**Kick-off: handheld core-alignment fusion splicer**

Installers join single-mode fibre in cabinets, at poles and in manholes. They need a battery tool that lines up the cores of two fibres, welds them end to end with an arc and shrinks a protective sleeve over the joint. We plan 2,500 a year. Works cost should stay under 1,000 euros, tooling apart.

**Performance**
- Average loss of 0.05 dB or less between identical standard fibres.
- Every joint pulled with 1.96 N (200 gf), the load in our customers' acceptance procedure, without the operator touching it.
- A 40 mm sleeve shrunk within 45 s on battery.
- 60 splices with sleeves on one charge.
- Works outdoors in 8 m/s of wind.
- No arc while fingers can reach the splice.
- Battery and worn electrodes changed on site with a screwdriver, without setting the electrodes again.

**Limits**
- Closed: 150 mm wide along the fibre, 290 mm long and 155 mm high.
- 2.5 kg with battery.

**It must fit**
- Fibre with 125 µm cladding and 250 µm coating. 900 µm coating follows later and must not be ruled out.
- Our cleaver, which leaves 10 mm of bare glass. The end may lie 1 mm either way. The fibre must not be gripped afresh between cleaver and splicer.
- Sleeves 40 and 60 mm long, 4 mm across.
- Our 17 V, 60 W adapter with its 5.5 x 2.1 mm barrel plug, and a USB mini-B cable.
- Carrying strap of 15 mm webbing.

Processes and suppliers are open. Please show which choices serve the cost aim.

---

**What 0.05 dB allows**

Two cores offset by d lose 4.34 (d/w)² dB, where w is the mode radius, about 5.2 µm. So 0.05 dB allows 0.56 µm. Off-centre cores alone can add up to 1.2 µm in fixed grooves, which costs 0.23 dB. The grooves must therefore move, and I aim for steps of 0.1 µm. The 1.96 N pull sizes the feed and the grips.

**Where the heater and the canopy go**

The fibre runs across the tool. The heater lies parallel to it, so the joint moves straight over. Its body is 105 x 20 mm. On the end of a 130 mm head it would make 235 mm against the 150 allowed. Turned alongside, it would use all 150 mm and block the fibre's exit. So it lies 43.5 mm behind the splice.

A canopy hinged at the rear would fall onto the heater while a sleeve shrinks, so it hinges toward the console. The price is that, when open, it stands about 70 mm above the deck between display and splice, and fibres are laid in from the heater's side. Battery, board and console fill the front.

**Two views past two electrodes**

The electrodes lie level, square to the fibre, with tips 2 mm apart. A level microscope would run into one of them. Both microscopes therefore look up from below at 45 degrees, square to each other, with a lamp opposite each in the canopy. One milled 6061 block, 12 mm thick, carries both 8 mm bores, so assembly does not set the angle.

**Moving glass by a tenth of a micron**

A two-axis stage on one side would stack one guide on another and need two kinds of stage. Instead each groove moves along one viewing axis, and the second stage is the first turned half round. That serves the cost aim.

Ball slides can stick at such small steps, so each groove stands on two spring-steel leaves, 0.15 mm thick, 11 wide and 14 free.
- Stress at 0.5 mm travel: 3Etδ/L² = 3 x 193,000 x 0.15 x 0.5 / 14² = 222 MPa, low against the 500 MPa or so that full-hard 301 strip bears in fatigue.
- Force there: 2Ebt³δ/L³ = 2.6 N.
- Step: 0.5 mm pitch / (20 steps x 64 gearing x 4 quarter steps) = 0.098 µm.

A 2 mm pin in a 3 mm hole stops the travel at both ends.

**Feeding in, then pulling**

The cleaver's scatter needs 2 mm of feed. I give 3 mm: a 19 mm carriage between walls 22 mm apart. Leaves of the same length, bent 1.5 mm, would shift the fibre sideways by about 0.1 mm, nearly its own diameter. Here a preloaded ball slide is better.

The nut only pushes the carriage inward, against a spring. After the weld it backs off, and the spring alone pulls the joint. I estimate 2.16 N at the spring's weakest point and 0.2 N of drag.

**One grip from cleaver to splice**

Each fibre stays in a small aluminium holder that lifts off two dowels and a magnet. A lid presses a silicone pad on the coating. Its magnet sits 12.2 mm from the hinge and the fibre 6.5 mm, so the pad gets 1.9 times the magnet's pull, about 7 N by estimate. The zirconia groove is relieved behind its land to clear 900 µm coating, so later only the holder changes.

**High voltage in, wind out**

I expect about 6 kV to strike the arc. With the transformer's centre tap grounded, each electrode carries half. Holders and caps are glass-filled PBT. From the electrode's collar to the nearest brass insert is 10.5 mm. A spring pushes that collar against a shoulder, which sets the gap again after each change.

Foam pads in the canopy close on the fibre at both exits. The deck has openings for the optics, so vents in the case would bring draught to the arc; there are none. The heater's fan breathes through its own duct. One canopy magnet holds it shut, and the other works a reed switch that must enable the arc. But any magnet closes a reed, even the one in a fibre holder laid on the deck above it while the canopy is open. So a peg on the canopy's free edge reaches through a 3 mm hole in the deck and presses a second switch. Released, its plunger rises 1.5 mm and still lies 1 mm below the deck's surface, where neither a holder nor a finger presses it. Each switch needs its own transistor in the transformer's supply, so that either one cuts it; that circuit isn't in the model yet.

**Heat from a small battery**

The aluminium trough has a 15 mm² section and is 62 mm long: 2.5 g, or 2.3 J/K. With its 0.6 mm ceramic element that makes about 3 J/K. Heating by 160 K takes 480 J, or 20 s at the 24 W I expect from a nearly flat battery; with losses I estimate 32 s. A trough three times as heavy would need about 50 s even without losses. Springs press element and trough upward, so both can grow.

**Processes the cost aim picks**

- **Top base and canopy:** die-cast A380, painted. Milling the top base would start from a 130 x 135 x 60 mm block of 2.8 kg. Magnesium would be lighter, but the mass limit does not call for it. Casting asks for draft and walls near 2.5 to 3 mm.
- **Shell, console and covers:** moulded PC-ABS with 2.5 mm walls, draft and cored bosses.
- **Near the heat:** PPS-GF40 for the heater body, PPSU for its lid.
- **Feed frames, anchors, clamp lids and trough:** one extruded section each, sawn and then drilled where needed. The anchor's seat is also milled.
- **Board tray and motor plates:** laser-cut sheet.
- **Lens block, stands, carriages and holders:** milled, with reamed fits, because they place the fibre.

**Bought parts**

Four identical geared steppers, two ball slides, two microscopes with focus drives, V-grooves, electrodes, arc transformer, heater element, fan, display, keypad and an 11.1 V, 5.2 Ah pack.

**Order of assembly**

1. Fit connector, transformer, DC socket, tray and board into the shell.
2. On the top base fit fan and duct cover, feed stages, optics, electrodes, heater, canopy and console.
3. Join the cables with the top raised 40 mm, lower it and screw it down.
4. Slide in the battery, then fit covers, feet and labels.

**Check against the brief**

- **Loss:** to be tested.
- **Pull:** to be tested. The estimate leaves 1.96 N, with no margin, so the feed spring must be made stronger before release and the lids' grip tested for slip.
- **Sleeve in 45 s:** to be tested; I estimate 32 s to heat the trough. That leaves 13 s for the sleeve, whose own heat has still to be worked out.
- **60 splices:** to be tested. 57.7 Wh gives 3.5 kJ each. On a full pack at 12.6 V the heater takes at most 40 W x 45 s = 1.8 kJ; arc and logic come on top.
- **Wind:** to be tested, with the USB window open.
- **Arc interlock:** the reed alone would miss it. The second switch opens before the canopy's edge has risen 1.5 mm; to be tested with both switches.
- **Battery:** met, behind a cover with two screws.
- **Electrodes:** two cap screws each, and the holder stays put. Repeatability of the gap is to be tested.
- **Size:** met, 130 x 260.3 x 137 mm over feet and strap ears, against 150 x 290 x 155.
- **Mass:** met, 2.2 kg at most of the 2.5: bought units 0.53 kg, mouldings about 0.35, aluminium about 0.6, and 0.7 for all the rest.
- **Fibre and cleaver:** met for 250 µm coating, with 3 mm of feed for 2 mm of scatter. The holder spares a second grip only if our cleaver's seat takes it; I need the seat's drawing, then a test. 900 µm still needs its own holder.
- **Sleeves:** met, trough 62 mm long and 4.4 mm wide for 60 x 4 mm.
- **Adapter, USB and strap:** DC socket and 18.5 mm slots for 15 mm webbing fit. The USB window is there, but its socket has still to be drawn on the board. At 12 V, heater, arc and logic should draw 51 W of the 60, before converter losses; to be tested.
- **Cost:** not costed; prices of parts, castings and labour must be added up against the 1,000 euros. Twin stages, castings, sawn sections and sheet parts serve it.

Other trade-offs: the shut canopy clears the heater body by only 0.8 mm, against which casting tolerances and hinge play must be summed. The charger rests while heater or arc works.

design.py (build123d, millimetres) builds the pieces and their assembly, and ends with product, the parts list, where each made piece names the folder of its shop programs. Its other words: bodies: what moves as one, the first standing still; joins: how the copies of a body hold; joints: a tree, each at 0 in the pose drawn; stops: copies that meet at the end of a range; couples: gears, screws, belts and cables; followers: pushed along until they touch; springs: their two ends; cables: drawn only; order: each copy with the way it comes from, and how far; show: about six seconds of the product at work; yearly: how many are made in a year; spec: the ratings, loads, sizes and flows of such a product. Part 1 of 3:

FILE: design.py
"""Handheld core alignment fusion splicer.

It is laid out as it lies in use: x along the fibre, y from the front end to the head, z up from the underside."""
from functools import cache
from math import acos, copysign, degrees, hypot, radians, sqrt, tan

from build123d import *


# Shell
WALL = 2.5
SEAM = 0.4
SHUT_OFF = 3  # draft of notches, where the halves of a mould shut on each other
RIM = 62
TUB_HALF, SIDE_DRAFT, END_DRAFT = 51.2, 3.2, 1
TUB_EDGE, TUB_CORNER = 5, 7
FRONT, REAR = 10.5, 251.5
WING_HALF, WING_Z, WING_FRONT = 65, 47, 145
BLEND = [(51, 121), (55, 134), (65.5, 145.5)]
WING_EDGE = [(49, 141), (57.5, 145), (65.5, 149.5)]
WING_SCREWS = [(x, y) for x in (-56, 56) for y in (152, 232)]
WING_SEAT = 50
FOOT_HEIGHT = 5
ROUND_FEET = [(x, 35) for x in (-38.8, 38.8)]
BLOCK_FEET = [(x, 240.2) for x in (-37.2, 37.2)]
DIMPLES = [(0, 74.5), (0, 182.5)]
RATING_LABEL, RATING_Y, LABEL_RECESS = (52, 31.5, 2), 145.3, 0.3
GREEN_LABEL, GREEN_Y, LABEL_THICKNESS = (53, 16, 1), 114, 0.2
TONGUE_WIDTH, TONGUE_END, TONGUE_MARK = 35, 254.6, 252
HATCH_X, HATCH_Y, HATCH_LENGTH = 32, 91, 60
HATCH_TOP = 20
FLAP_WIDTH, FLAP_END, FLAP_CORNER = 86, 25.3, 12
DOOR_PROUD = 1.5
DOOR_SCREWS = [(x, 18.5) for x in (-25.5, 25.5)]
HATCH_SCREW = (37.7, HATCH_Y)
SCREW_RECESS = 1
DOOR_HOOKS, DOOR_HOOK, DOOR_PARTING = (-30, 30), 2.7, FRONT - SEAM - 1
JACK_Y, JACK_Z = 96, 30  # socket for a 5.5 x 2.1 barrel plug
USB_Y = 62  # USB mini-B socket

# Battery bay, board and arc transformer
FLOOR_BOSS = 10
BATTERY, BATTERY_FRONT, BATTERY_Z = (57, 134, 20), 5, 11.5
BATTERY_REAR = BATTERY_FRONT + BATTERY[1]
RAILS, RAIL_START, RIB, KEY_X, KEY_START, KEY_HEIGHT, BATTERY_STOPS = (-15, 15), FLAP_END + 4, 1.6, 8, 50, 3, (-23, 23)
BOARD_SIZE, BOARD_THICKNESS, BOARD_Y = 94, 1.6, 91
TRAY_SHEET, TRAY_Z, TRAY_HALF, TRAY_FOOT, TRAY_LEG = 1.5, 32.2, 29, 45, 14
STANDOFF, STANDOFF_HOLE, TRAY_HOLE = 8, 4.2, 3.8
BOARD_Z = TRAY_Z + STANDOFF
BOARD_HOLES = [(x, y) for x in (-22, 22) for y in (-30, 30)]
TRAY_LEGS = [way * (BOARD_SIZE - TRAY_LEG) / 2 for way in (-1, 1)]
TRAY_HOLES = [(x, y) for x in (-40, 40) for y in TRAY_LEGS]
CONTACT_Y, CONTACT_EARS = BATTERY_REAR + 6, (-16, 16)
ARC_Y, ARC_EARS = 205, (-30, 30)
FLOOR_SCREWS = [(x, BOARD_Y + y) for x, y in TRAY_HOLES] + [(x, CONTACT_Y) for x in CONTACT_EARS] + [(x, ARC_Y) for x in ARC_EARS]
HEADERS = {"camera 1": (8.5, 42), "camera 2": (-8.5, 42), "align 1": (25, 42), "feed 1": (38, 42), "align 2": (-24, 42), "feed 2": (-37, 42),
           "home 1": (40.5, 33), "home 2": (-40.5, 33), "canopy": (31, 33), "lamps": (-31, 33), "fan": (-9.75, 33),
           "display": (0, -42), "keypad": (20, -42), "heater": (-37.5, 23.7), "arc": (-40.5, 8), "battery": (-39.5, -30.5), "socket": (-41, -40.5)}

# Top base
FLANGE = 3
BAR_HALF, BAR_END, EAR = 63, 256.3, 4
STRAP_SLOT, STRAP_X, STRAP_Y = (18.5, 2.6), 49.7, 252.6  # for 15 mm webbing
EJECTOR_MARKS = [(BAR_HALF - EAR, BAR_END), (38.3, 254.2), (20.3, 254.3)]
DECK, STEP, CAST_DRAFT = 98, 86, 2
PLINTHS = [(127, 157.5, 218.5, DECK), (109, WING_FRONT, 245.5, DECK), (72, 126, 170, STEP)]  # width, from y, to y, top
CONSOLE_SCREWS = [(x, 135) for x in (-26, 26)]

# Console
CONSOLE_HALF, CONSOLE_FRONT, SLOPE = 52.3, 70, 13
SLOPED = Plane((0, 0, CONSOLE_FRONT)).rotated((SLOPE, 0, 0))
KEYPAD, KEYPAD_AT, KEYPAD_DEPTH = (84, 36), 30, 0.6
DISPLAY, WINDOW, DISPLAY_AT = (77, 62, 3.2), (71, 54), 86

# Splicing head, measured from the splice; the second stage is the first turned half round
FIBRE_Y, FIBRE_Z = 188, 106
DECK_TOP = DECK - FIBRE_Z
DECK_UNDER = DECK_TOP - FLANGE
LENS_BLOCK, LENS_NEAR, LENS_FAR, LENS_BORE, LENS_HANGER = 12, 33, 43, 8, 33
OBJECTIVE, CAMERA_BARREL, CAMERA_BOX, FOCUS_TRAVEL = (13, 27), (20, 48), 14, 0.5
MOUNT = 4  # thickness of the wall that carries a motor
MOTOR_HOLES, MOTOR_PILOT = (-7.5, 7.5), 7.5
HUB, HUB_GAP, SET_SCREW_AT, LEAD_SCREW, PITCH, RELIEF = (7, 9), 0.5, 3, 18.5, 0.5, 1.5
NUT, NUT_GRIP, DRIVE_SPRING = (5, 6), 0.03, (9, 0.6, 12)
NUT_AT = MOUNT + DRIVE_SPRING[2]
FEED_SPRING, PROOF_LOAD = (8.5, 0.5, DRIVE_SPRING[2]), 1.96
FEED_TRAVEL, ALIGN_TRAVEL = 1.5, 0.5
FRAME_X, FRAME_LENGTH, FRAME_Y, FRAME_FLOOR = 27, 30, (-25.5, 18), -25.5
FEED_Y, FEED_Z, SENSOR_Z = -15, -20, -15.5
SLIDE_X, SLIDE_RAIL, SLIDE_BLOCK = FRAME_X + FRAME_LENGTH / 2, (21, 5, 3.6), (16, 12, 6)  # size 5 miniature ball slide
RAIL_SCREWS, BLOCK_SCREWS, BLOCK_THREAD = (-7.5, 7.5), (-4, 4), 2.3
FRAME_SCREWS = [(FRAME_X + MOUNT / 2, y) for y in (-22, 15)] + [(FRAME_X + FRAME_LENGTH - MOUNT / 2, y) for y in (-15, 15)]
CARRIAGE_X = (FRAME_X + MOUNT + FEED_TRAVEL, FRAME_X + FRAME_LENGTH - MOUNT - FEED_TRAVEL)
CARRIAGE_HALF, TABLE_X, TABLE, LUG, LUG_WALL = 7.5, 20, 3.2, 10, 3
FEED_NUT, NUT_PIN, DOWEL = (10.5, 7, 5.5), 5, (2, 6)
CARRIAGE_SLOT = (TABLE_X - FEED_TRAVEL - 1.5, CARRIAGE_X[1] + FEED_TRAVEL + 0.7)
HOLDER, HOLDER_X = (32, 18, 5), 31
HOLDER_DOWELS = (-8.5, 8.5)
LID_WIDTH, LID_PLAY, LID_LUG, KNUCKLE = 12, 0.25, 2.9, 2
LID_HINGE, LID_MAGNET, PAD, PAD_CORNER = (6.5, 2.4), -5.7, (11, 5, 1), 0.5
MAGNET, MAGNET_GAP = (4, 2), 0.3  # the gap lets the lid bear on its pad alone
FIN, FIN_HEIGHT = 1.6, 8  # a fingertip pushes it back to open a lid
LID_OPEN = 135 - degrees(acos(LID_HINGE[1] / hypot(KNUCKLE, KNUCKLE)))
# A flexure is drawn with x along its leaves, y along its travel and z along the fibre
FLEXURE_Y, FLEXURE_GAP, FLEXURE_Z = -26, 10, 12.5
LEAF, LEAF_FREE, LEAF_LENGTH = (11, 0.15), (-25, -11), 25.4
LEAF_SCREWS = [(x, FLEXURE_Z + z) for x in (LEAF_FREE[0] - 3, LEAF_FREE[1] + 3) for z in (-3.25, 3.25)]
ANCHOR, ANCHOR_SCREWS, ANCHOR_DOWELS = 16, [(-38, y) for y in (-33, -16)], [(-38, y) for y in (-28.5, -20.5)]
STOP_TONGUE, STOP_PIN, STOP_SEAT = LEAF_FREE[1] - 0.6, (2, 8), 5.4
PLATE_SCREWS = (-12, -20)
GROOVE_SEAT, GROOVE_BOND, PRESSER_X = -6, 0.1, 6.5
ELECTRODE_GAP, NOSE_Y, COLLAR_Y, COLLAR = 2, 10, 18, (4, 3)
CONTACT_SPRING, CAP_PAD, CAP_PAD_Y, CAP_PAD_Z = (3.6, 0.25, 3), (6, 3, 1), 13.5, 0.75
TERMINAL, TERMINAL_FOOT, TERMINAL_EYE = (4, 7, 0.8), -5, (1.3, -3.1)  # the eye's diameter and height
TERMINAL_Y = COLLAR_Y + COLLAR[1] + CONTACT_SPRING[2]
CHANNEL, CHANNEL_END, BARRIER, LEAD_Y = COLLAR[0] + 0.4, TERMINAL_Y + TERMINAL[2], (1.8, 4), TERMINAL_Y - 1.2
INSULATOR, INSULATOR_Y, INSULATOR_WALL, CHEEK, CHEEK_X, CAP = 14, 22, 2.2, 8, 14, 2.4
CAP_SCREWS, INSULATOR_SCREWS = [[(x, y) for x in (-CHEEK_X, CHEEK_X)] for y in (18.6, 25)]
INSULATOR_SEAT = DECK_TOP + 2.5

# Canopy
CANOPY_HALF, CANOPY_Y, CANOPY_CORNER, CANOPY_TOP, CANOPY_SHOULDER = 57, (155, 221.2), 14, 132, 120
HINGE_Y, HINGE_Z, HINGE_X, KNUCKLE_WIDTH, CANOPY_OPEN = 150, 102, 30, 8, 113
CATCHES, CATCH_MAGNET, CATCH_GAP = [(x, 211) for x in (-54, 54)], (4, 3), 0.1  # one magnet holds it, the other works the reed switch
FINGER_EAR, REED = (18, 14, 4.5), (4, 14)
SWITCH_AT, SWITCH, SWITCH_PLUNGER = (26, CANOPY_Y[1] - WALL / 2), (13, 5.5, 7), 0.5  # under the canopy's free edge, whose peg presses it
LAMP_LEAD, GROMMET, DECK_EARTH, CANOPY_EARTH, TAG = (-22, 163.5), 5, (-34, 161), (-20, 171), 0.5
BRIDGE_TOP, BRIDGE_SCREWS, LAMP_SEAT = 14.5, (-16, 16), 14.5
PRESSER_LIFT, PRESSER_COLLAR, PRESSER_SPRING = 0.7, 1.2, (3.4, 0.2, 6)
SPRING_FOOT = BRIDGE_TOP + PRESSER_LIFT + PRESSER_COLLAR
SEAL, SEAL_X, SEAL_SQUEEZE = (3, 8, 3), 55, 0.9

# Sleeve heater, measured from its fibre line
HEATER_Y, HEATER_Z, HEATER, HEATER_WALL = 231.5, 116, (105, 20), 2
CLAMP_X, HEATER_SCREWS = 42.5, [(x, 1) for x in (-45, 45)]
TROUGH_LENGTH, TROUGH_FLOOR = 62, -1.7  # a 60 mm sleeve lies on the floor with its fibre straight
HOOD_HALF, HOOD_MAGNET = 33, (0, -6.8)
TROUGH_WALL, TROUGH_HALF, TROUGH_FLANGE, TROUGH_CHANNEL = 0.85, 2.2, 4.4, 2.7  # trough and element are thin, so that they heat up quickly on the battery
HEATER_VENTS, ELEMENT = (8, 17.5, 27), (TROUGH_LENGTH, 5, 0.6)
ELEMENT_Z = TROUGH_FLOOR - 1 - ELEMENT[2]
HEATER_SPRING, HEATER_SPRINGS = (4.5, 0.4, HEATER_Z + ELEMENT_Z - DECK), [(x, HEATER_Y) for x in (-14, 14)]
FAN, FAN_DEPTH, HEATER_LEAD = (-26, 230.5), 6, (23, HEATER_Y)
FAN_SCREWS = [(FAN[0] + d, FAN[1] + d) for d in (-8, 8)]
DUCT, DUCT_FOOT, DUCT_COVER, DUCT_LEAD = 26.6, 73, (25.4, 24.4, 0.5), (-6, -6)
INLETS = [(FAN[0] + x, z) for x in (-6.5, 0, 6.5) for z in (78.5, 85.5)]

COARSE, DOWEL_GRIP = {2: 0.4, 3: 0.5}, 0.02
RISE, HANG = (Align.CENTER, Align.CENTER, Align.MIN), (Align.CENTER, Align.CENTER, Align.MAX)
X, Y, Z = Vector(1, 0, 0), Vector(0, 1, 0), Vector(0, 0, 1)
CUT = Mode.SUBTRACT
SLANT = Plane((0, 0, 0), x_dir=Y + Z, z_dir=X).location
HALVES = [Rot(0, 0, 0), Rot(0, 0, 180)]
SPLICE = Pos(0, FIBRE_Y, FIBRE_Z)


class Block(BasePartObject):
    """A round-cornered block on z = 0 that narrows by its draft; it hangs down if the height is negative."""

    def __init__(self, width, length, height, radius, draft=1, edge=0, mode=Mode.ADD):
        solid = Solid.extrude_taper(Face.make_rect(width, length), Z * abs(height), draft)
        solid = solid.fillet(radius, solid.edges().group_by(Axis.Z)[1])
        if edge:
            solid = solid.fillet(edge, solid.faces().sort_by(Axis.Z)[-1].edges())
        super().__init__(solid, rotation=(180 * (height < 0), 0, 0), mode=mode)


class Peg(BasePartObject):
    """A round boss or core pin on z = 0 that narrows by its draft; it hangs down if the height is negative."""

    def __init__(self, diameter, height, draft=1, mode=Mode.ADD):
        solid = Solid.make_cone(diameter / 2, diameter / 2 - abs(height) * tan(radians(draft)), abs(height))
        super().__init__(solid, rotation=(180 * (height < 0), 0, 0), mode=mode)


def on(points, z):
    return Locations(*[(x, y, z) for x, y in points])


def hole(at, along, d, depth, kind="plain", sink=0):
    """A plain, reamed or tapped hole, with the drill that goes before and the diameter of its countersink."""
    pilot, run = {"plain": (d, 0), "ream": (round(d - 0.2, 1), 0), "tap": (d - COARSE.get(d, 0), 3 * COARSE.get(d, 0))}[kind]
    return dict(at=Vector(at), along=Vector(along), d=d, depth=depth, kind=kind, sink=sink, pilot=round(pilot, 2), pilot_depth=depth + run)


def drill(holes):
    """Cuts holes, with their drill points, into the part that is being built."""
    cutters = []
    for h in holes:
        r, pilot, mouth = h["d"] / 2, h["pilot"] / 2, max(h["sink"], h["d"]) / 2
        profile = [(0, 0), (mouth, 0), (r, mouth - r), (r, h["depth"]), (pilot, h["depth"]), (pilot, h["pilot_depth"]), (0, h["pilot_depth"] + 0.6 * pilot)]
        face = Face(Wire.make_polygon([(x, 0, z) for x, z in dict.fromkeys(profile)]))
        cutters.append(Plane(h["at"], z_dir=h["along"]) * Solid.revolve(face, 360, Axis.Z))
    if cutters:
        add(cutters, mode=CUT)


def rounded(corners):
    """A polygon in which a corner with a third number is rounded by it."""
    face = Face(Wire.make_polygon([c[:2] for c in corners]))
    for x, y, radius in (c for c in corners if len(c) == 3):
        face = face.fillet_2d(radius, [face.vertices().sort_by_distance((x, y, 0))[0]])
    return face


def outline(corners):
    add(rounded(corners))


def mirrored(half):
    return half + [(-c[0], *c[1:]) for c in reversed(half)]


def lean(height, draft):
    return height * tan(radians(draft))


def side(z):
    return TUB_HALF - lean(RIM - z, SIDE_DRAFT)


def rear(inset):
    return Plane((0, REAR - inset, RIM), z_dir=(0, 1, -tan(radians(END_DRAFT))))


# Case

@cache
def tub(inset):
    with BuildPart() as p:
        with BuildSketch(Plane.XZ.offset(30)):
            outline(mirrored([(side(z) - inset, z) for z in (inset, RIM)]))
        extrude(amount=-REAR - 40)
        split(bisect_by=rear(inset), keep=Keep.BOTTOM)
        fillet(p.faces().sort_by(Axis.Y)[-1].edges().sort_by(Axis.Z)[1:3], TUB_CORNER - inset)
        fillet(p.faces().sort_by(Axis.Z)[0].edges().sort_by(Axis.Y)[1:], TUB_EDGE - inset)
    return p.part


@cache
def wings(inset):
    with BuildPart() as p:
        with BuildSketch(Plane.XZ.offset(-BLEND[0][1] - inset)):
            outline([(0, WING_Z + inset), (WING_HALF - 0.5 - inset, WING_Z + inset), (WING_HALF - inset, RIM), (0, RIM)])
        extrude(amount=-REAR)
        split(bisect_by=rear(inset), keep=Keep.BOTTOM)
        outer, under = p.faces().sort_by(Axis.X)[-1].edges(), p.faces().sort_by(Axis.Z)[0].edges()
        fillet([outer.sort_by(Axis.Y)[-1], outer.sort_by(Axis.Z)[0], under.sort_by(Axis.Y)[-1]], 1.5)
        for z, blend in ((WING_Z - 0.5, WING_EDGE), (RIM, BLEND)):
            a, b, c = [(x - inset, y + 0.6 * inset) for x, y in blend]
            with BuildSketch(Plane.XY.offset(z + inset * (z < RIM))):
                with BuildLine():
                    ThreePointArc(a, b, c)
                    Polyline(c, (80, c[1]), (80, 100), (a[0] - 1, 100), a)
                make_face()
        loft(ruled=True, mode=CUT)
        mirror(about=Plane.YZ)
    return p.part


def wing_roots(part, inset):
    """The two long edges where the wings leave the tub."""
    return part.edges().filter_by(Axis.Y).filter_by_position(Axis.Z, WING_Z + inset - 0.1, WING_Z + inset + 0.1).filter_by_position(Axis.X, -TUB_HALF, TUB_HALF)


def shell_form():
    """Tub and wings, with a cove under each wing that runs out at the rear corner"""
    with BuildPart() as p:
        add([tub(0), wings(0)])
        run_out = Plane((0, REAR - 2, WING_Z), z_dir=Y - Z)
        end = p.part.split(run_out)
        split(bisect_by=run_out, keep=Keep.BOTTOM)
        fillet(wing_roots(p, 0), WALL / 2)
        add(end)
    return p.part


def hatch(grow):
    """The outline of the side cover, as a block that rises through the shell's edge."""
    with BuildPart() as p:
        with Locations((HATCH_X + 20, HATCH_Y, -1)):
            Block(40 + 2 * grow, HATCH_LENGTH + 2 * grow, HATCH_TOP + 1 + grow, 5 + grow)
    return p.part


def flap(grow, height):
    """The outline of the end cover's flap on the underside."""
    with BuildPart() as p:
        with BuildSketch():
            outline(mirrored([(FLAP_WIDTH / 2 + grow + 0.3, 1.5), (FLAP_WIDTH / 2 + grow, FLAP_END + grow, FLAP_CORNER + grow)]))
        extrude(amount=height)
    return p.part


@cache
def shell_room():
    with BuildPart() as p:
        add([tub(WALL), wings(WALL)])
        fillet(wing_roots(p, WALL), WALL)
        with on(BLOCK_FEET, 4):
            Block(8.3, 14, -(4 + FOOT_HEIGHT - WALL), 1.5, 8)
        with on([(x * 1.03, y) for x, y in WING_SCREWS], WING_Z + 1):
            Block(14.5, 11.5, WING_SEAT + WALL - WING_Z - 1, 5, 2, mode=CUT)
        with on(ROUND_FEET, 1):
            Peg(11.6, RIM - 1, 0.5, mode=CUT)
    return p.part


def battery_ribs():
    """Ramped rails, a key beside the middle, and two buttresses that stop the pack"""
    with BuildPart() as p:
        with on([(x, (RAIL_START + BATTERY_REAR) / 2) for x in RAILS], WALL):
            Block(RIB, BATTERY_REAR - RAIL_START, BATTERY_Z - WALL, 0.5)
        split(bisect_by=Plane((0, RAIL_START, WALL + 2), z_dir=(0, -1, 2)), keep=Keep.BOTTOM)
        with Locations((KEY_X, (KEY_START + BATTERY_REAR) / 2, WALL)):
            Block(RIB, BATTERY_REAR - KEY_START, BATTERY_Z + KEY_HEIGHT - WALL, 0.5)
        with on([(x, BATTERY_REAR + 9.9) for x in BATTERY_STOPS], WALL):
            Block(RIB + 0.2, 20, BATTERY_Z + BATTERY[2] / 2 - WALL, 0.5, 0.5)
    return p.part


@cache
def make_shell():
    with BuildPart() as p:
        add(shell_form())
        with on(BLOCK_FEET, TUB_EDGE):
            Block(14, 20.4, -TUB_EDGE - FOOT_HEIGHT, 3, 8, edge=0.8)
        with on(ROUND_FEET, 2):
            Peg(14, -5.5, 3)
        with Locations((0, REAR - 0.5, RIM)):
            Block(52, 2.6, -3, 0.5)
        add(shell_room(), mode=CUT)
        split(bisect_by=Plane((0, FRONT + 0.3, 0), z_dir=(0, 1, 0.01)))
        with Locations((0, (REAR - 2 + TONGUE_END) / 2, RIM)):
            Block(TONGUE_WIDTH, TONGUE_END - REAR + 2, 1.5, 0.5)
        with Locations((0, TONGUE_MARK, RIM)):
            Peg(4.6, -0.2, 10)
        # Openings, ledges and insert bosses of the two covers
        add([flap(SEAM, WALL), hatch(SEAM)], mode=CUT)
        with BuildPart(mode=Mode.PRIVATE) as ledges:
            add(Pos(0, 0, WALL) * flap(2, 1.8))
            split(bisect_by=Plane((0, FRONT + 2, 0), z_dir=Y))
            with Locations((HATCH_X - 0.5, HATCH_Y, WALL)):
                Block(4.5, HATCH_LENGTH - 16, 1.8, 1)
            with Locations((HATCH_SCREW[0] - 1.5, HATCH_Y, WALL)):
                Block(13, 12, 1.8, 3)
        add(ledges.part)
        with on(DOOR_SCREWS + [HATCH_SCREW], WALL):
            Peg(8.4, FLOOR_BOSS - WALL - 1)
            Cylinder(2, 5, align=RISE, mode=CUT)
        add(battery_ribs())
        # Floor bosses
        with on(FLOOR_SCREWS, WALL):
            Peg(6.4, FLOOR_BOSS - WALL)
        with on(FLOOR_SCREWS, FLOOR_BOSS):
            Peg(2.35, WALL - FLOOR_BOSS, 0.5, mode=CUT)
        with on(WING_SCREWS, WING_Z):
            Peg(7.8, WING_SEAT - WING_Z, 2, mode=CUT)
            Cylinder(1.7, 7, align=RISE, mode=CUT)
        with on(ROUND_FEET, -2):
            Cylinder(5.2, 2, align=HANG, mode=CUT)
            Peg(7.6, RIM - WALL + 2, 0.5, mode=CUT)  # screw well under the foot
            Cylinder(1.6, RIM + 2, align=RISE, mode=CUT)
        with Locations((0, RATING_Y, 0)):
            Block(RATING_LABEL[0] + 2, RATING_LABEL[1] + 2, LABEL_RECESS, 1, mode=CUT)
        with on(DIMPLES, -15):
            Sphere(15.9, rotation=(90, 0, 0), mode=CUT)
        with on(DIMPLES, 1):
            Peg(1.4, -0.6, 10)
        add(ports(), mode=CUT)
    return p.part


def ports():
    """Side windows for the DC socket and a USB mini-B plug. The case has no vents, so no draught reaches the arc."""
    with BuildPart() as p:
        with BuildSketch(Plane.YZ.offset(side(0) - WALL)):
            with Locations((JACK_Y, JACK_Z)):
                Circle(4.2)
            with Locations((USB_Y, BOARD_Z + BOARD_THICKNESS + 2)):
                RectangleRounded(12, 8.5, 1.5)
        extrude(amount=8)
    return p.part


def screw_recesses(points, opens):
    """Shallow U-shaped seats that open toward a cover's edge, with their screw holes."""
    with BuildPart() as p:
        with BuildSketch():
            with Locations(*[Pos(x, y) * Rot(0, 0, opens) for x, y in points]):
                outline(mirrored([(4.6, -4.6, 4.4), (5.4, 9)]))
        extrude(amount=SCREW_RECESS)
        with on(points, 0):
            Cylinder(1.7, WALL, align=RISE)
    return p.part

def make_side_cover():
    with BuildPart() as p:
        add(tub(0))
        add(tub(WALL), mode=CUT)
        add(hatch(0), mode=Mode.INTERSECT)
        add(screw_recesses([HATCH_SCREW], 90), mode=CUT)
    return p.part


@cache
def door_form(inset):
    depth = FRONT - SEAM - inset
    with BuildPart() as p:
        with BuildSketch(Plane.XZ.offset(SEAM - FRONT)):
            outline(mirrored([(side(z) - inset, z + way * inset, TUB_EDGE - inset) for z, way in ((-DOOR_PROUD, 1), (RIM - SEAM, -1))]))
        extrude(amount=depth, taper=1.5)
        fillet(p.faces().sort_by(Axis.Y)[0].edges(), 3.5 - inset)
    return p.part

def make_end_cover():
    with BuildPart() as p:
        add(door_form(0))
        fillet(p.faces().sort_by(Axis.Y)[-1].edges(), 1)
        add(door_form(WALL), mode=CUT)
        add(flap(0, WALL + 1).split(Plane((0, FRONT + 2, WALL), z_dir=(0, 0.01, 1)), keep=Keep.BOTTOM))
        fillet(p.edges().filter_by(Axis.X).sort_by_distance((0, WALL, WALL))[0], WALL / 2)
        # Ribs that keep the battery on its contacts
        with Locations(Plane.XZ.offset(-WALL)), Locations(*[(x, BATTERY_Z + BATTERY[2] / 2) for x in (-20, 0, 20)]):
            Block(1.5, BATTERY[2], WALL - BATTERY_FRONT, 0.5)
        # Hooks behind the console's front wall
        with Locations(Plane.XZ.offset(-DOOR_PARTING)), Locations(*[(x, RIM + DOOR_HOOK - 2.2) for x in DOOR_HOOKS]):
            Block(2, 4.4, DOOR_PARTING - WALL - 0.2, 0.5)
        add(screw_recesses(DOOR_SCREWS, 0), mode=CUT)
    return p.part


def make_label(width, length, radius):
    with BuildPart() as p:
        with BuildSketch():
            RectangleRounded(width, length, radius)
        extrude(amount=-LABEL_THICKNESS)
    return p.part


@cache
def plinth(inset):
    """The raised part of the top base, or the room in it"""
    with BuildPart() as p:
        for width, start, end, top in PLINTHS:
            with Locations((0, (start + end) / 2, RIM)):
                Block(width - 2 * inset, end - start - 2 * inset, top - RIM - FLANGE * bool(inset), 6.5 - inset, CAST_DRAFT, edge=1 if inset else 2)
    return p.part


def stage_points(points, z):
    return [(SPLICE * half * Pos(x, y, z)).position for half in HALVES for x, y in points]


BASE_HOLES = [
    *[hole((x, y, WING_SEAT + WALL), Z, 3, 6.5, "tap") for x, y in WING_SCREWS],
    *[hole(at, -Z, 3.4, FLANGE, sink=6.7) for at in stage_points([(0, LENS_HANGER)], DECK_TOP)],
    *[hole(at, -Z, 2.4, FLANGE, sink=4.5) for at in stage_points(FRAME_SCREWS, DECK_TOP)],
    *[hole(at, -Z, 2, FLANGE + 1, "tap") for at in stage_points(INSULATOR_SCREWS, DECK_TOP)],
    *[hole((x, y, DECK), -Z, 2, FLANGE + 1, "tap") for x, y in FAN_SCREWS + [DECK_EARTH]],
    *[hole((x, HEATER_Y + y, DECK), -Z, 3.2, FLANGE) for x, y in HEATER_SCREWS],
    *[hole((x, PLINTHS[1][2], z), -Y, 5, WALL + 1.2) for x, z in INLETS],
    *[hole((x, y, DECK), -Z, CATCH_MAGNET[0] + 0.1, FLANGE) for x, y in CATCHES],
    hole((*SWITCH_AT, DECK), -Z, 3, FLANGE),
    *[hole((x, y, STEP), -Z, 3.2, FLANGE) for x, y in CONSOLE_SCREWS],
    *[hole((x, y, DECK), -Z, GROMMET, FLANGE) for x, y in (LAMP_LEAD, HEATER_LEAD)],
    *[hole((way * (HINGE_X + 7), HINGE_Y, HINGE_Z), -X * way, 3 - DOWEL_GRIP, 8, "ream") for way in (-1, 1)]]


def fan_duct():
    """Walls that part the fan from the case; it draws through the rear of the plinth"""
    with BuildPart() as p:
        with Locations((FAN[0], FAN[1] + 4, DECK - FLANGE)):
            Block(DUCT, DUCT + 8, DUCT_FOOT + FLANGE - DECK, 4, 1.5)
        with Locations((FAN[0], FAN[1] + 4, DUCT_FOOT)):
            Block(DUCT - 4.4, DUCT + 3.6, DECK - FLANGE - DUCT_FOOT, 1.8, 1.5, mode=CUT)
        add(plinth(WALL / 2), mode=Mode.INTERSECT)
    return p.part


def make_duct_cover():
    with BuildPart() as p:
        with BuildSketch():
            RectangleRounded(*DUCT_COVER[:2], 3)
            with Locations(DUCT_LEAD):
                Circle(1.5, mode=CUT)
        extrude(amount=DUCT_COVER[2])
    return p.part


@cache
def make_top_base(holes=True):
    with BuildPart() as p:
        with BuildSketch(Plane.XY.offset(RIM)):
            outline(mirrored([(WING_HALF, WING_FRONT), (WING_HALF, REAR, 1.5), (BAR_HALF, REAR), (BAR_HALF, BAR_END)]))
            with Locations(*[(x, BAR_END) for x in (EAR - BAR_HALF, BAR_HALF - EAR)]):
                Circle(EAR)
        extrude(amount=FLANGE, taper=CAST_DRAFT)
        with on([(x, STRAP_Y) for x in (-STRAP_X, STRAP_X)], RIM + FLANGE):
            Block(*[size + 2 * lean(FLANGE, CAST_DRAFT) for size in STRAP_SLOT], -FLANGE, 1.2, CAST_DRAFT, mode=CUT)
        add(plinth(0))
        add(plinth(WALL), mode=CUT)
        add(fan_duct())
        with on(WING_SCREWS, RIM):
            Peg(6.9, WING_SEAT + WALL - RIM, 1.5)
        with Locations((0, (REAR - 2 + TONGUE_END) / 2, RIM)):
            Block(TONGUE_WIDTH + 0.5, TONGUE_END - REAR + 2.5, 1.7, 0.8, 3, mode=CUT)
        with on(mirrored(EJECTOR_MARKS), RIM):
            Peg(3.4, 0.2, 10, mode=CUT)
        # Hinge lugs, fibre saddles, spring pegs, and close windows for the optics, stands and carriages
        with on([(way * (HINGE_X + 3.6), HINGE_Y) for way in (-1, 1)], DECK - 1):
            Block(6, 7.4, HINGE_Z + 4.3 - DECK, 1.6, CAST_DRAFT, edge=1.2)
        with on([(x, FIBRE_Y) for x in (-SEAL_X - 0.3, SEAL_X + 0.3)], DECK):
            Block(3, SEAL[1] - 0.6, -DECK_TOP, 0.8, 1.5)
        with on(HEATER_SPRINGS, DECK):
            Peg(3.5, HEATER_SPRING[2] - 0.5, 1.5)
        with Locations(SPLICE * Pos(0, 0, DECK_TOP)):
            Block(14, 2 * (LENS_HANGER - 5), -FLANGE, 2, 5, mode=CUT)
        with Locations(*[SPLICE * half * Pos(0, 0, DECK_TOP) for half in HALVES]):
            with Locations((FLEXURE_Z - 2, 7.4)):
                Block(LEAF[0] + 6, 22.8, -FLANGE, 1, 5, mode=CUT)
            with Locations((sum(CARRIAGE_SLOT) / 2, 0)):
                Block(CARRIAGE_SLOT[1] - CARRIAGE_SLOT[0], 2 * CARRIAGE_HALF + 1.6, -FLANGE, 1, 5, mode=CUT)
        with Locations((*FAN, DECK)):
            Peg(16, -FLANGE, 5, mode=CUT)
        drill(BASE_HOLES if holes else [])
    return p.part


@cache
def console_form(inset):
    with BuildPart() as p:
        with Locations((0, (WING_FRONT - SEAM) / 2, RIM)):
            Block(2 * (CONSOLE_HALF - inset), WING_FRONT - SEAM - 2 * inset, DECK - RIM - inset, 5.5 - inset, 2)
        split(bisect_by=SLOPED.offset(-inset), keep=Keep.BOTTOM)
        tops = p.faces().filter_by(lambda f: f.normal_at().Z > 0.5)
        fillet([e for e in tops.edges() if sum(e in f.edges() for f in tops) == 1], 3.5 - inset)
    return p.part


def console_room():
    with BuildPart() as p:
        add(console_form(WALL))
        with Locations((0, WING_FRONT, RIM)):
            Block(PLINTHS[2][0] + 2 * (SEAM + lean(STEP - RIM, SHUT_OFF - CAST_DRAFT)), 13, STEP - RIM + SEAM, 3, SHUT_OFF, edge=2)
    return p.part


@cache
def make_console():
    """, but for its rim."""
    with BuildPart() as p:
        add(console_form(0))
        with BuildSketch(Plane.XY.offset(RIM)):
            with BuildLine():
                ThreePointArc(*BLEND)
                Polyline(BLEND[2], (TUB_HALF - 6, BLEND[2][1]), (TUB_HALF - 6, BLEND[0][1]), BLEND[0])
            make_face()
            split(bisect_by=Plane.XZ.offset(2 * SEAM - WING_FRONT))
            mirror(about=Plane.YZ)
        extrude(amount=FLANGE)
        add(console_room(), mode=CUT)
        with BuildPart(mode=Mode.PRIVATE) as bosses:
            for points, foot in ((ROUND_FEET, RIM), (CONSOLE_SCREWS, STEP)):
                with on(points, foot + 16):
                    Peg(6.6, -16)
            add(console_form(WALL / 2), mode=Mode.INTERSECT)
        add(bosses.part)
        for points, foot, depth in ((ROUND_FEET, RIM, 11), (CONSOLE_SCREWS, STEP, 9)):
            with on(points, foot):
                Peg(2.35, depth, 0.5, mode=CUT)
        with BuildSketch(SLOPED.offset(-KEYPAD_DEPTH)):
            with Locations((0, KEYPAD_AT)):
                RectangleRounded(KEYPAD[0] + 0.8, KEYPAD[1] + 0.8, 3.4)
        extrude(amount=1, dir=Z, mode=CUT)
        add(console_windows(), mode=CUT)
    return p.part


def console_windows():
    """The display's window and a slot for the keypad's tail."""
    with BuildPart() as p:
        for at, size in ((DISPLAY_AT, WINDOW), (KEYPAD_AT, (12, 3))):
            with BuildSketch(SLOPED.offset(-WALL)):
                with Locations((0, at)):
                    RectangleRounded(*size, 1)
            extrude(amount=WALL + 1, dir=Z)
    return p.part


def make_tray():
    """."""
    t, top = TRAY_SHEET, TRAY_Z + TRAY_SHEET
    with BuildPart() as p:
        with BuildSketch(Plane.XZ):
            outline([(0, TRAY_Z), (TRAY_HALF, TRAY_Z, t), (TRAY_HALF, FLOOR_BOSS, 2 * t), (TRAY_FOOT, FLOOR_BOSS),
                     (TRAY_FOOT, FLOOR_BOSS + t), (TRAY_HALF + t, FLOOR_BOSS + t, t), (TRAY_HALF + t, top, 2 * t), (0, top)])
        extrude(amount=BOARD_SIZE / 2, both=True)
        with Locations((TRAY_HALF - 2 * t, 0, 0)):
            Box(20, BOARD_SIZE - 2 * TRAY_LEG, 2 * top + 2, align=(Align.MIN, Align.CENTER, Align.CENTER), mode=CUT)
        mirror(about=Plane.YZ)
        with on(BOARD_HOLES, TRAY_Z):
            Hole(STANDOFF_HOLE / 2)
        with on(TRAY_HOLES, FLOOR_BOSS):
            Hole(TRAY_HOLE / 2)
    return p.part


def make_board():
    with BuildPart() as p:
        with BuildSketch():
            Rectangle(BOARD_SIZE, BOARD_SIZE)
            with Locations(*BOARD_HOLES):
                Circle(1.6, mode=CUT)
        extrude(amount=BOARD_THICKNESS)
    return p.part


# Alignment module

def flexure_point(x, y, z):
    return (SLANT * Pos(x, y, z)).position


SLANT_X, SLANT_Y = (Y + Z).normalized(), (Z - Y).normalized()
CAMERA_LOCK = (0, -(LENS_NEAR + LENS_FAR) / 2, -LENS_BLOCK / 2)
LENS_HOLES = [dict(h, at=h["at"].rotate(Axis.Z, turn), along=h["along"].rotate(Axis.Z, turn)) for turn in (0, 180) for h in (
    hole(flexure_point(0, -LENS_FAR, 0), SLANT_Y, LENS_BORE, LENS_FAR - LENS_NEAR + 1, "ream"),
    hole((0, LENS_HANGER, DECK_UNDER), -Z, 3, 6.5, "tap"),
    hole(flexure_point(*CAMERA_LOCK), X, 2, 3, "tap"),
    *[hole(flexure_point(x, -LENS_FAR, 0), SLANT_Y, 2, 5, "tap") for x in PLATE_SCREWS],
    *[hole(flexure_point(x, y, LENS_BLOCK / 2), -X, DOWEL[0] - DOWEL_GRIP, DOWEL[1] / 2, "ream") for x, y in ANCHOR_DOWELS],
    *[hole(flexure_point(x, y, LENS_BLOCK / 2), -X, 2, 5, "tap") for x, y in ANCHOR_SCREWS])]


def make_lens_block(holes=True):
    near, far, inner, outer, foot = LENS_NEAR * sqrt(2), LENS_FAR * sqrt(2), LENS_HANGER - 4, LENS_HANGER + 5, 4
    with BuildPart() as p:
        with BuildSketch(Plane.YZ):
            arm = [(foot, foot - far, 2), (outer, outer - far, 2), (outer, DECK_UNDER), (inner, DECK_UNDER), (inner, inner - near, 5)]
            outline(arm + [(0, -near, 5)] + mirrored(arm)[len(arm):])
        extrude(amount=LENS_BLOCK / 2, both=True)
        drill(LENS_HOLES if holes else [])
    return p.part


FLEXURE_LOW, FLEXURE_HIGH = FLEXURE_Y - FLEXURE_GAP / 2, FLEXURE_Y + FLEXURE_GAP / 2
ANCHOR_HOLES = [*[hole((x, FLEXURE_HIGH, z), -Y, 2, FLEXURE_GAP + 1, "tap") for x, z in LEAF_SCREWS[:2]],
                *[hole((x, y, LENS_BLOCK / 2 + ANCHOR), -Z, 2.2, ANCHOR + 0.5) for x, y in ANCHOR_SCREWS],
                *[hole((x, y, LENS_BLOCK / 2), Z, DOWEL[0] + 0.03, DOWEL[1] / 2 + 0.5, "ream") for x, y in ANCHOR_DOWELS],
                hole((STOP_TONGUE, FLEXURE_Y, FLEXURE_Z), -X, STOP_PIN[0] - DOWEL_GRIP, STOP_SEAT, "ream")]
ANCHOR_SECTION = [(-42.5, -36, 1), (-32, -36, 1), (-32, FLEXURE_LOW, 0.5), (LEAF_FREE[0], FLEXURE_LOW, 0.4), (LEAF_FREE[0], FLEXURE_LOW + 1.5, 0.5),
                  (STOP_TONGUE, FLEXURE_LOW + 1.5, 0.5), (STOP_TONGUE, FLEXURE_HIGH - 1.5, 0.5), (LEAF_FREE[0], FLEXURE_HIGH - 1.5, 0.5),
                  (LEAF_FREE[0], FLEXURE_HIGH, 0.4), (-32, FLEXURE_HIGH, 0.5), (-32, -13, 1), (-42.5, -13, 1)]


def make_anchor():
    with BuildPart() as p:
        with BuildSketch(Plane.XY.offset(LENS_BLOCK / 2)):
            outline(ANCHOR_SECTION)
        extrude(amount=ANCHOR, dir=Z)
        drill(ANCHOR_HOLES)
    return p.part


STAND_HOLES = [*[hole((x, FLEXURE_LOW, z), Y, 2, FLEXURE_GAP + 1, "tap") for x, z in LEAF_SCREWS[2:]],
               hole((0, FLEXURE_LOW, FLEXURE_Z), Y, NUT[0], 8, "ream"),
               hole((LEAF_FREE[1], FLEXURE_Y, FLEXURE_Z), X, STOP_PIN[0] + 2 * ALIGN_TRAVEL, 2.5)]


def make_stand(holes=True):
    inner, outer, nose, chin = -2, 4.5, -2.5, GROOVE_SEAT - 2.5
    level = lambda y, z: ((y + z) / sqrt(2), (z - y) / sqrt(2))
    with BuildPart() as p:
        with BuildSketch(Plane.XY.offset(FLEXURE_Z)):
            outline([(LEAF_FREE[1], FLEXURE_LOW), (outer, FLEXURE_LOW), (outer, GROOVE_SEAT * sqrt(2) - outer), level(nose, GROOVE_SEAT), level(nose, chin),
                     (inner, chin * sqrt(2) - inner, 3.2), (inner, FLEXURE_HIGH, 3.2), (LEAF_FREE[1], FLEXURE_HIGH)])
        extrude(amount=LEAF[0] / 2, both=True)
        drill(STAND_HOLES if holes else [])
    return p.part


def make_leaf():
    with BuildPart() as p:
        with BuildSketch():
            with Locations((sum(LEAF_FREE) / 2, 0)):
                RectangleRounded(LEAF_LENGTH, LEAF[0], 1)
            with Locations(*[(x, z - FLEXURE_Z) for x, z in LEAF_SCREWS]):
                Circle(1.1, mode=CUT)
        extrude(amount=LEAF[1])
    return p.part


# The plate floats on its screws until the lead screw has centred it on the nut.
MOTOR_PLATE_HOLES = [hole((0, FLEXURE_Z, MOUNT), -Z, MOTOR_PILOT, MOUNT + 0.5), *[hole((x, FLEXURE_Z, MOUNT), -Z, 2, MOUNT + 1, "tap") for x in MOTOR_HOLES],
                     *[hole((x, 0, MOUNT), -Z, 2.6, MOUNT + 0.5) for x in PLATE_SCREWS]]


def make_motor_plate(holes=True):
    with BuildPart() as p:
        with BuildSketch():
            outline([(-24.5, -7.5, 2), (11.5, -7.5, 2), (11.5, 19.5, 2), (-11.5, 19.5, 2), (-24.5, 4, 2)])
            Circle(LENS_BORE / 2 + 0.5, mode=CUT)
        extrude(amount=MOUNT)
        drill(MOTOR_PLATE_HOLES if holes else [])
    return p.part


# Drives and feed stages

SET_SCREW_HOLE = [hole((0, HUB[0] / 2, SET_SCREW_AT), -Y, 2, 2.8, "tap") | dict(pilot_depth=3.6)]
SHAFT_BORE = hole((0, 0, 0), Z, 3, 6.6, "ream") | dict(pilot_depth=7.3)


def make_lead_screw():
    with BuildPart() as p:
        with BuildSketch(Plane.XZ):
            outline([(0, 0), (HUB[0] / 2, 0), (HUB[0] / 2, HUB[1]), (1.15, HUB[1]), (1.15, HUB[1] + RELIEF), (1.5, HUB[1] + RELIEF),
                     (1.5, LEAD_SCREW - 0.4), (1.1, LEAD_SCREW), (0, LEAD_SCREW)])  # M3
        revolve(axis=Axis.Z)
        drill([SHAFT_BORE] + SET_SCREW_HOLE)
    return p.part


def make_nut():
    with BuildPart() as p:
        Cylinder((NUT[0] + NUT_GRIP) / 2, NUT[1], align=RISE)
        chamfer(p.edges().filter_by(GeomType.CIRCLE).sort_by(Axis.Z)[-1], 0.3)
        Hole(1.5)  # M3
    return p.part


def make_spring(outer, wire, length):
    with BuildPart() as p:
        Cylinder(outer / 2, length, align=RISE)
        Hole(outer / 2 - wire)
    return p.part


FEED_NUT_X = (-FEED_NUT[1] / 2, FEED_NUT[0] - FEED_NUT[1] / 2)
FEED_NUT_HOLES = [hole((0, 0, 0), Z, 3, FEED_NUT[2] + 1, "tap"), hole((NUT_PIN, 0, 0), Z, STOP_PIN[0] + 0.2, FEED_NUT[2])]


def make_feed_nut():
    """It only pushes the carriage in. Backed off from a spliced fibre, it leaves the feed spring to pull with the proof load."""
    with BuildPart() as p:
        with Locations((sum(FEED_NUT_X) / 2, 0)):
            Box(*FEED_NUT, align=RISE)
        drill(FEED_NUT_HOLES)
    return p.part


FRAME_SECTION = [(FRAME_X, DECK_UNDER), (FRAME_X, FRAME_FLOOR - 3, 1), (FRAME_X + FRAME_LENGTH, FRAME_FLOOR - 3, 1), (FRAME_X + FRAME_LENGTH, DECK_UNDER),
                 (FRAME_X + FRAME_LENGTH - MOUNT, DECK_UNDER), (FRAME_X + FRAME_LENGTH - MOUNT, FRAME_FLOOR, 0.4), (FRAME_X + MOUNT, FRAME_FLOOR, 0.4), (FRAME_X + MOUNT, DECK_UNDER)]
FRAME_HOLES = [*[hole((SLIDE_X + x, 0, FRAME_FLOOR - 3), Z, 2.2, 3) for x in RAIL_SCREWS],
               hole((FRAME_X, FEED_Y, FEED_Z), X, MOTOR_PILOT, MOUNT), hole((FRAME_X, 0, SENSOR_Z), X, 4.1, MOUNT),
               *[hole((FRAME_X, FEED_Y + y, FEED_Z), X, 2, MOUNT + 1, "tap") for y in MOTOR_HOLES],
               *[hole((x, y, DECK_UNDER), -Z, 2, 4.5, "tap") for x, y in FRAME_SCREWS]]


def make_feed_frame():
    with BuildPart() as p:
        with BuildSketch(Plane.XZ.offset(-FRAME_Y[1])):
            outline(FRAME_SECTION)
        extrude(amount=FRAME_Y[1] - FRAME_Y[0])
        drill(FRAME_HOLES)
    return p.part


LUG_FACE, CARRIAGE_FOOT = FRAME_X + NUT_AT, FRAME_FLOOR + SLIDE_BLOCK[2]

CARRIAGE_HOLES = [*[hole((SLIDE_X, y, -HOLDER[2]), -Z, 2.2, -HOLDER[2] - CARRIAGE_FOOT, sink=4.5) for y in BLOCK_SCREWS],
                  *[hole((HOLDER_X + x, 0, -HOLDER[2]), -Z, DOWEL[0] - DOWEL_GRIP, TABLE + (x < 0), "ream") for x in HOLDER_DOWELS],
                  hole((HOLDER_X, 0, -HOLDER[2]), -Z, MAGNET[0] + 0.1, MAGNET[1]),
                  hole((LUG_FACE, FEED_Y, FEED_Z), X, 3.6, LUG_WALL), hole((LUG_FACE, FEED_Y + NUT_PIN, FEED_Z), X, STOP_PIN[0] - DOWEL_GRIP, LUG_WALL + 1, "ream")]

def make_carriage(holes=True):
    (inner, outer), top, low = CARRIAGE_X, -HOLDER[2], FEED_Z - LUG / 2
    with BuildPart() as p:
        with BuildSketch(Plane.XZ):
            outline([(inner, CARRIAGE_FOOT), (outer, CARRIAGE_FOOT), (outer, top), (TABLE_X, top), (TABLE_X, top - TABLE), (inner, top - TABLE, 3.2)])
        extrude(amount=CARRIAGE_HALF, both=True)
        with Locations((LUG_FACE, -CARRIAGE_HALF, low)):
            Box(LUG_WALL, -CARRIAGE_HALF - FEED_Y + LUG / 2, DECK_UNDER - 1 - low, align=(Align.MIN, Align.MAX, Align.MIN))
        drill(CARRIAGE_HOLES if holes else [])
    return p.part


# Fibre clamps

LUG_X = LID_WIDTH / 2 + LID_PLAY + LID_LUG / 2
HOLDER_PIN = [hole((-LUG_X - LID_LUG / 2, *LID_HINGE), X, 2 - DOWEL_GRIP, 2 * LUG_X + LID_LUG + 1, "ream")]
HOLDER_GROOVE = 0.18  # seats a 250 micron coating; holders for other coatings are accessories, and drop on the same dowels
HOLDER_HOLES = [*[hole(at, along, MAGNET[0] + 0.1, MAGNET[1] + 0.1) for at, along in (((0, LID_MAGNET, 0), -Z), ((0, 0, -HOLDER[2]), Z))],
                *[hole((x, 0, -HOLDER[2]), Z, DOWEL[0] + 0.05, DOWEL[1] - TABLE + 0.4, "ream") for x in HOLDER_DOWELS]]


def make_holder():
    with BuildPart() as p:
        with BuildSketch():
            RectangleRounded(*HOLDER[:2], 1.5)
        extrude(amount=-HOLDER[2])
        with on([(x, LID_HINGE[0]) for x in (-LUG_X, LUG_X)], 0):
            Box(LID_LUG, 5, 2 * LID_HINGE[1], align=RISE)
        Box(HOLDER[0], HOLDER_GROOVE * sqrt(2), HOLDER_GROOVE * sqrt(2), rotation=(45, 0, 0), mode=CUT)
        drill(HOLDER_PIN + HOLDER_HOLES)
    return p.part


LID_BACK, LID_TOP = LID_HINGE[0] + KNUCKLE, LID_HINGE[1] + KNUCKLE
FIN_Y = (LID_HINGE[0] + FIN / 2, LID_HINGE[0] - FIN / 2)
LID_SECTION = [(LID_BACK, LID_TOP), (FIN_Y[0], LID_TOP, 0.4), *[(y, LID_TOP + FIN_HEIGHT, 0.6) for y in FIN_Y], (FIN_Y[1], LID_TOP, 1.5),
               (-10.7, LID_TOP, 0.8), (-10.7, 2.6, 0.5), (-8.7, 2.6, 0.4), (-8.7, MAGNET_GAP, 0.4), (-2.8, MAGNET_GAP, 0.4), (-2.8, PAD[2]),
               (3.5, PAD[2]), (4.1, LID_HINGE[1] - KNUCKLE), (LID_BACK, LID_HINGE[1] - KNUCKLE, KNUCKLE)]
LID_HOLES = [hole((-LID_WIDTH / 2, *LID_HINGE), X, 2.05, LID_WIDTH + 1, "ream"), hole((0, LID_MAGNET, MAGNET_GAP), Z, MAGNET[0] + 0.1, MAGNET[1] + 0.1)]


def make_clamp_lid():
    with BuildPart() as p:
        with BuildSketch(Plane.YZ):
            outline(LID_SECTION)
        extrude(amount=LID_WIDTH / 2, both=True)
        drill(LID_HOLES)
    return p.part


def make_pad(width, length, thickness):
    with BuildPart() as p:
        with BuildSketch():
            RectangleRounded(width, length, PAD_CORNER)
        extrude(amount=thickness)
    return p.part


# Electrodes
# Collar, spring and terminal lie behind a barrier that the cap encloses: 10 mm of surface or more to any other metal.

def electrode_bed(play):
    """A V for the electrode's shank."""
    with BuildPart() as p:
        with Locations(Plane.XZ.offset(-COLLAR_Y - 1)):
            Box(2 + play, 2 + play, COLLAR_Y, rotation=(0, 0, 45), align=RISE)
    return p.part


def barrier(play):
    end = CHANNEL_END + BARRIER[0]
    with BuildPart() as p:
        with Locations((0, (COLLAR_Y + end) / 2, 0)):
            Block(CHANNEL + 2 * (BARRIER[0] + play), end - COLLAR_Y + 2 * play, BARRIER[1] + play, 0.6)
    return p.part


def insulator_room():
    """The channel for collar and spring, the terminal's slot, and the seats of inserts and screws."""
    with BuildPart() as p:
        add(electrode_bed(0))
        with Locations((0, (COLLAR_Y + CHANNEL_END) / 2, BARRIER[1])):
            Block(CHANNEL + 0.1, CHANNEL_END - COLLAR_Y + 0.1, -BARRIER[1] - CHANNEL / 2, 0.2, 0.5)
        with Locations((0, COLLAR_Y, BARRIER[1])):
            Block(CHANNEL + 0.3, 2, -BARRIER[1], 0.2)
        with Locations((0, CHANNEL_END - 0.5, 0)):
            Block(TERMINAL[0] + 0.3, 1.1, TERMINAL_FOOT, 0.1, 0.5)
        with Locations((0, LEAD_Y, 0)):
            Peg(2.9, DECK_UNDER - 1, 0.5)
        with on(CAP_SCREWS, 0):
            Cylinder(1.5, 5.5, align=HANG)
        with on(INSULATOR_SCREWS, 0):
            Peg(5, INSULATOR_SEAT)
            Peg(2.8, DECK_TOP, 0.7)
    return p.part


def make_insulator():
    """It is centred on a test fibre and locked by screws of its own; the spring keeps the collar on the channel's front wall."""
    keel = CHANNEL + 2 * INSULATOR_WALL
    with BuildPart() as p:
        with Locations((0, INSULATOR_Y, 0)):
            Block(2 * CHEEK_X, INSULATOR, -INSULATOR_WALL, 1)
        with on([(x, INSULATOR_Y) for x in (-CHEEK_X, CHEEK_X)], 0):
            Block(CHEEK, INSULATOR, DECK_TOP, 2.5)
        with Locations((0, (NOSE_Y + CHANNEL_END + 2) / 2, 0)):
            Block(keel, CHANNEL_END + 2 - NOSE_Y, -CHANNEL / 2 - 1.8, 2)
        with Locations((0, LEAD_Y + 0.2, 0)):
            Peg(7.4, DECK_UNDER - 1)
        add(barrier(0))
        add(insulator_room(), mode=CUT)
    return p.part


def cap_room():
    with BuildPart() as p:
        add([electrode_bed(0.3), barrier(0.25)])
        with Locations((0, CAP_PAD_Y, 0)):
            Block(CAP_PAD[0] - 0.3, CAP_PAD[1] - 0.3, CAP_PAD_Z + CAP_PAD[2], PAD_CORNER)
    return p.part


def make_cap():
    """It is screwed hard onto the holder; its pad keeps the electrode in the V."""
    with BuildPart() as p:
        with Locations((0, INSULATOR_Y, 0)):
            Block(2 * CHEEK_X + CHEEK - 0.4, INSULATOR - 0.2, CAP, 2.5)
            Block(CHANNEL + 4 * BARRIER[0] + 1, INSULATOR - 0.2, BARRIER[1] + 2, 2, edge=0.8)
        with Locations((0, (NOSE_Y + COLLAR_Y) / 2, 0)):
            Block(CAP_PAD[0] + 3, COLLAR_Y - NOSE_Y, CAP + 1, 2)
        add(cap_room(), mode=CUT)
        with on(CAP_SCREWS, 0):
            Hole(1.1)
    return p.part


def make_terminal():
    """A tag; the high-voltage lead is soldered into its eye, and leaves down the holder's chimney."""
    with BuildPart() as p:
        with BuildSketch():
            RectangleRounded(*TERMINAL[:2], PAD_CORNER)
            with Locations((0, TERMINAL_EYE[1] - TERMINAL_FOOT - TERMINAL[1] / 2)):
                Circle(TERMINAL_EYE[0] / 2, mode=CUT)
        extrude(amount=TERMINAL[2])
    return p.part


# Canopy

@cache
def canopy_form(inset):
    (front, back), corner = CANOPY_Y, CANOPY_CORNER - 0.6 * inset
    with BuildPart() as p:
        with BuildSketch(Plane.XY.offset(DECK)):
            x, radius = CANOPY_HALF - inset, 11 - inset
            outline(mirrored([(x - corner, front + inset, radius), (x, front + inset + corner, radius), (x, back - inset - corner, radius), (x - corner, back - inset, radius)]))
        extrude(amount=CANOPY_TOP - DECK + 1, taper=4)
        with BuildSketch(Plane.XZ):
            with BuildLine():
                arch = ThreePointArc((-CANOPY_HALF, CANOPY_SHOULDER - inset), (0, CANOPY_TOP - inset), (CANOPY_HALF, CANOPY_SHOULDER - inset))
                Polyline(arch @ 1, (CANOPY_HALF, RIM), (-CANOPY_HALF, RIM), arch @ 0)
            make_face()
        extrude(amount=-REAR, mode=Mode.INTERSECT)
        fillet(p.faces().sort_by(Axis.Z)[-1].edges(), 5 - inset)
    return p.part


def canopy_room():
    """The inside, with a slot for the fibre at each end."""
    with BuildPart() as p:
        add(canopy_form(WALL))
        with on([(x, FIBRE_Y) for x in (-SEAL_X, SEAL_X)], DECK):
            Block(8, SEAL[1] + 1, SEAL[2] - SEAL_SQUEEZE - DECK_TOP, 1, SHUT_OFF)
    return p.part


CANOPY_BOSSES = [(x, FIBRE_Y) for x in BRIDGE_SCREWS] + [CANOPY_EARTH]
CANOPY_HOLES = [*[hole((way * HINGE_X, HINGE_Y, HINGE_Z), -X * way, 3.05, 9, "ream") for way in (-1, 1)],
                *[hole((x, y, FIBRE_Z + BRIDGE_TOP), Z, 2, 4.6, "tap") for x, y in CANOPY_BOSSES],
                *[hole((x, y, DECK), Z, MAGNET[0] + 0.1, MAGNET[1] + CATCH_GAP) for x, y in CATCHES]]


@cache
def make_canopy(holes=True):
    with BuildPart() as p:
        add(canopy_form(0))
        # Finger ears, which overhang the corners of the deck
        with on([(way * (WING_HALF - FINGER_EAR[0] / 2), CANOPY_Y[1] - FINGER_EAR[1] / 2) for way in (-1, 1)], DECK):
            Block(*FINGER_EAR, 3, 3, edge=1)
        with BuildSketch(Plane.YZ.offset(HINGE_X - KNUCKLE_WIDTH / 2)):
            with Locations((HINGE_Y + 1.5, HINGE_Z)):
                SlotOverall(10, 7)
            with Locations((CANOPY_Y[0], HINGE_Z)):
                Rectangle(4, 7)
        knuckle = extrude(amount=KNUCKLE_WIDTH / 2, both=True)
        mirror(knuckle, about=Plane.YZ)
        add(canopy_room(), mode=CUT)
        with Locations((*SWITCH_AT, DECK)):
            Peg(2, SWITCH_PLUNGER - FLANGE)  # presses the canopy switch
        with on(CANOPY_BOSSES, CANOPY_TOP - WALL):
            Peg(5.6, FIBRE_Z + BRIDGE_TOP - CANOPY_TOP + WALL, 2)
        seat = FIBRE_Z + SPRING_FOOT + PRESSER_SPRING[2]
        with on([(x, FIBRE_Y) for x in (-PRESSER_X, PRESSER_X)], CANOPY_TOP - WALL + 0.5):
            Peg(7.4, -3.5, 3)
        with on([(x, FIBRE_Y) for x in (-PRESSER_X, PRESSER_X)], seat - 2):
            Peg(4.2, 2, 4, mode=CUT)
        drill(CANOPY_HOLES if holes else [])
    return p.part


LAMP_FACE = LAMP_SEAT * sqrt(2)
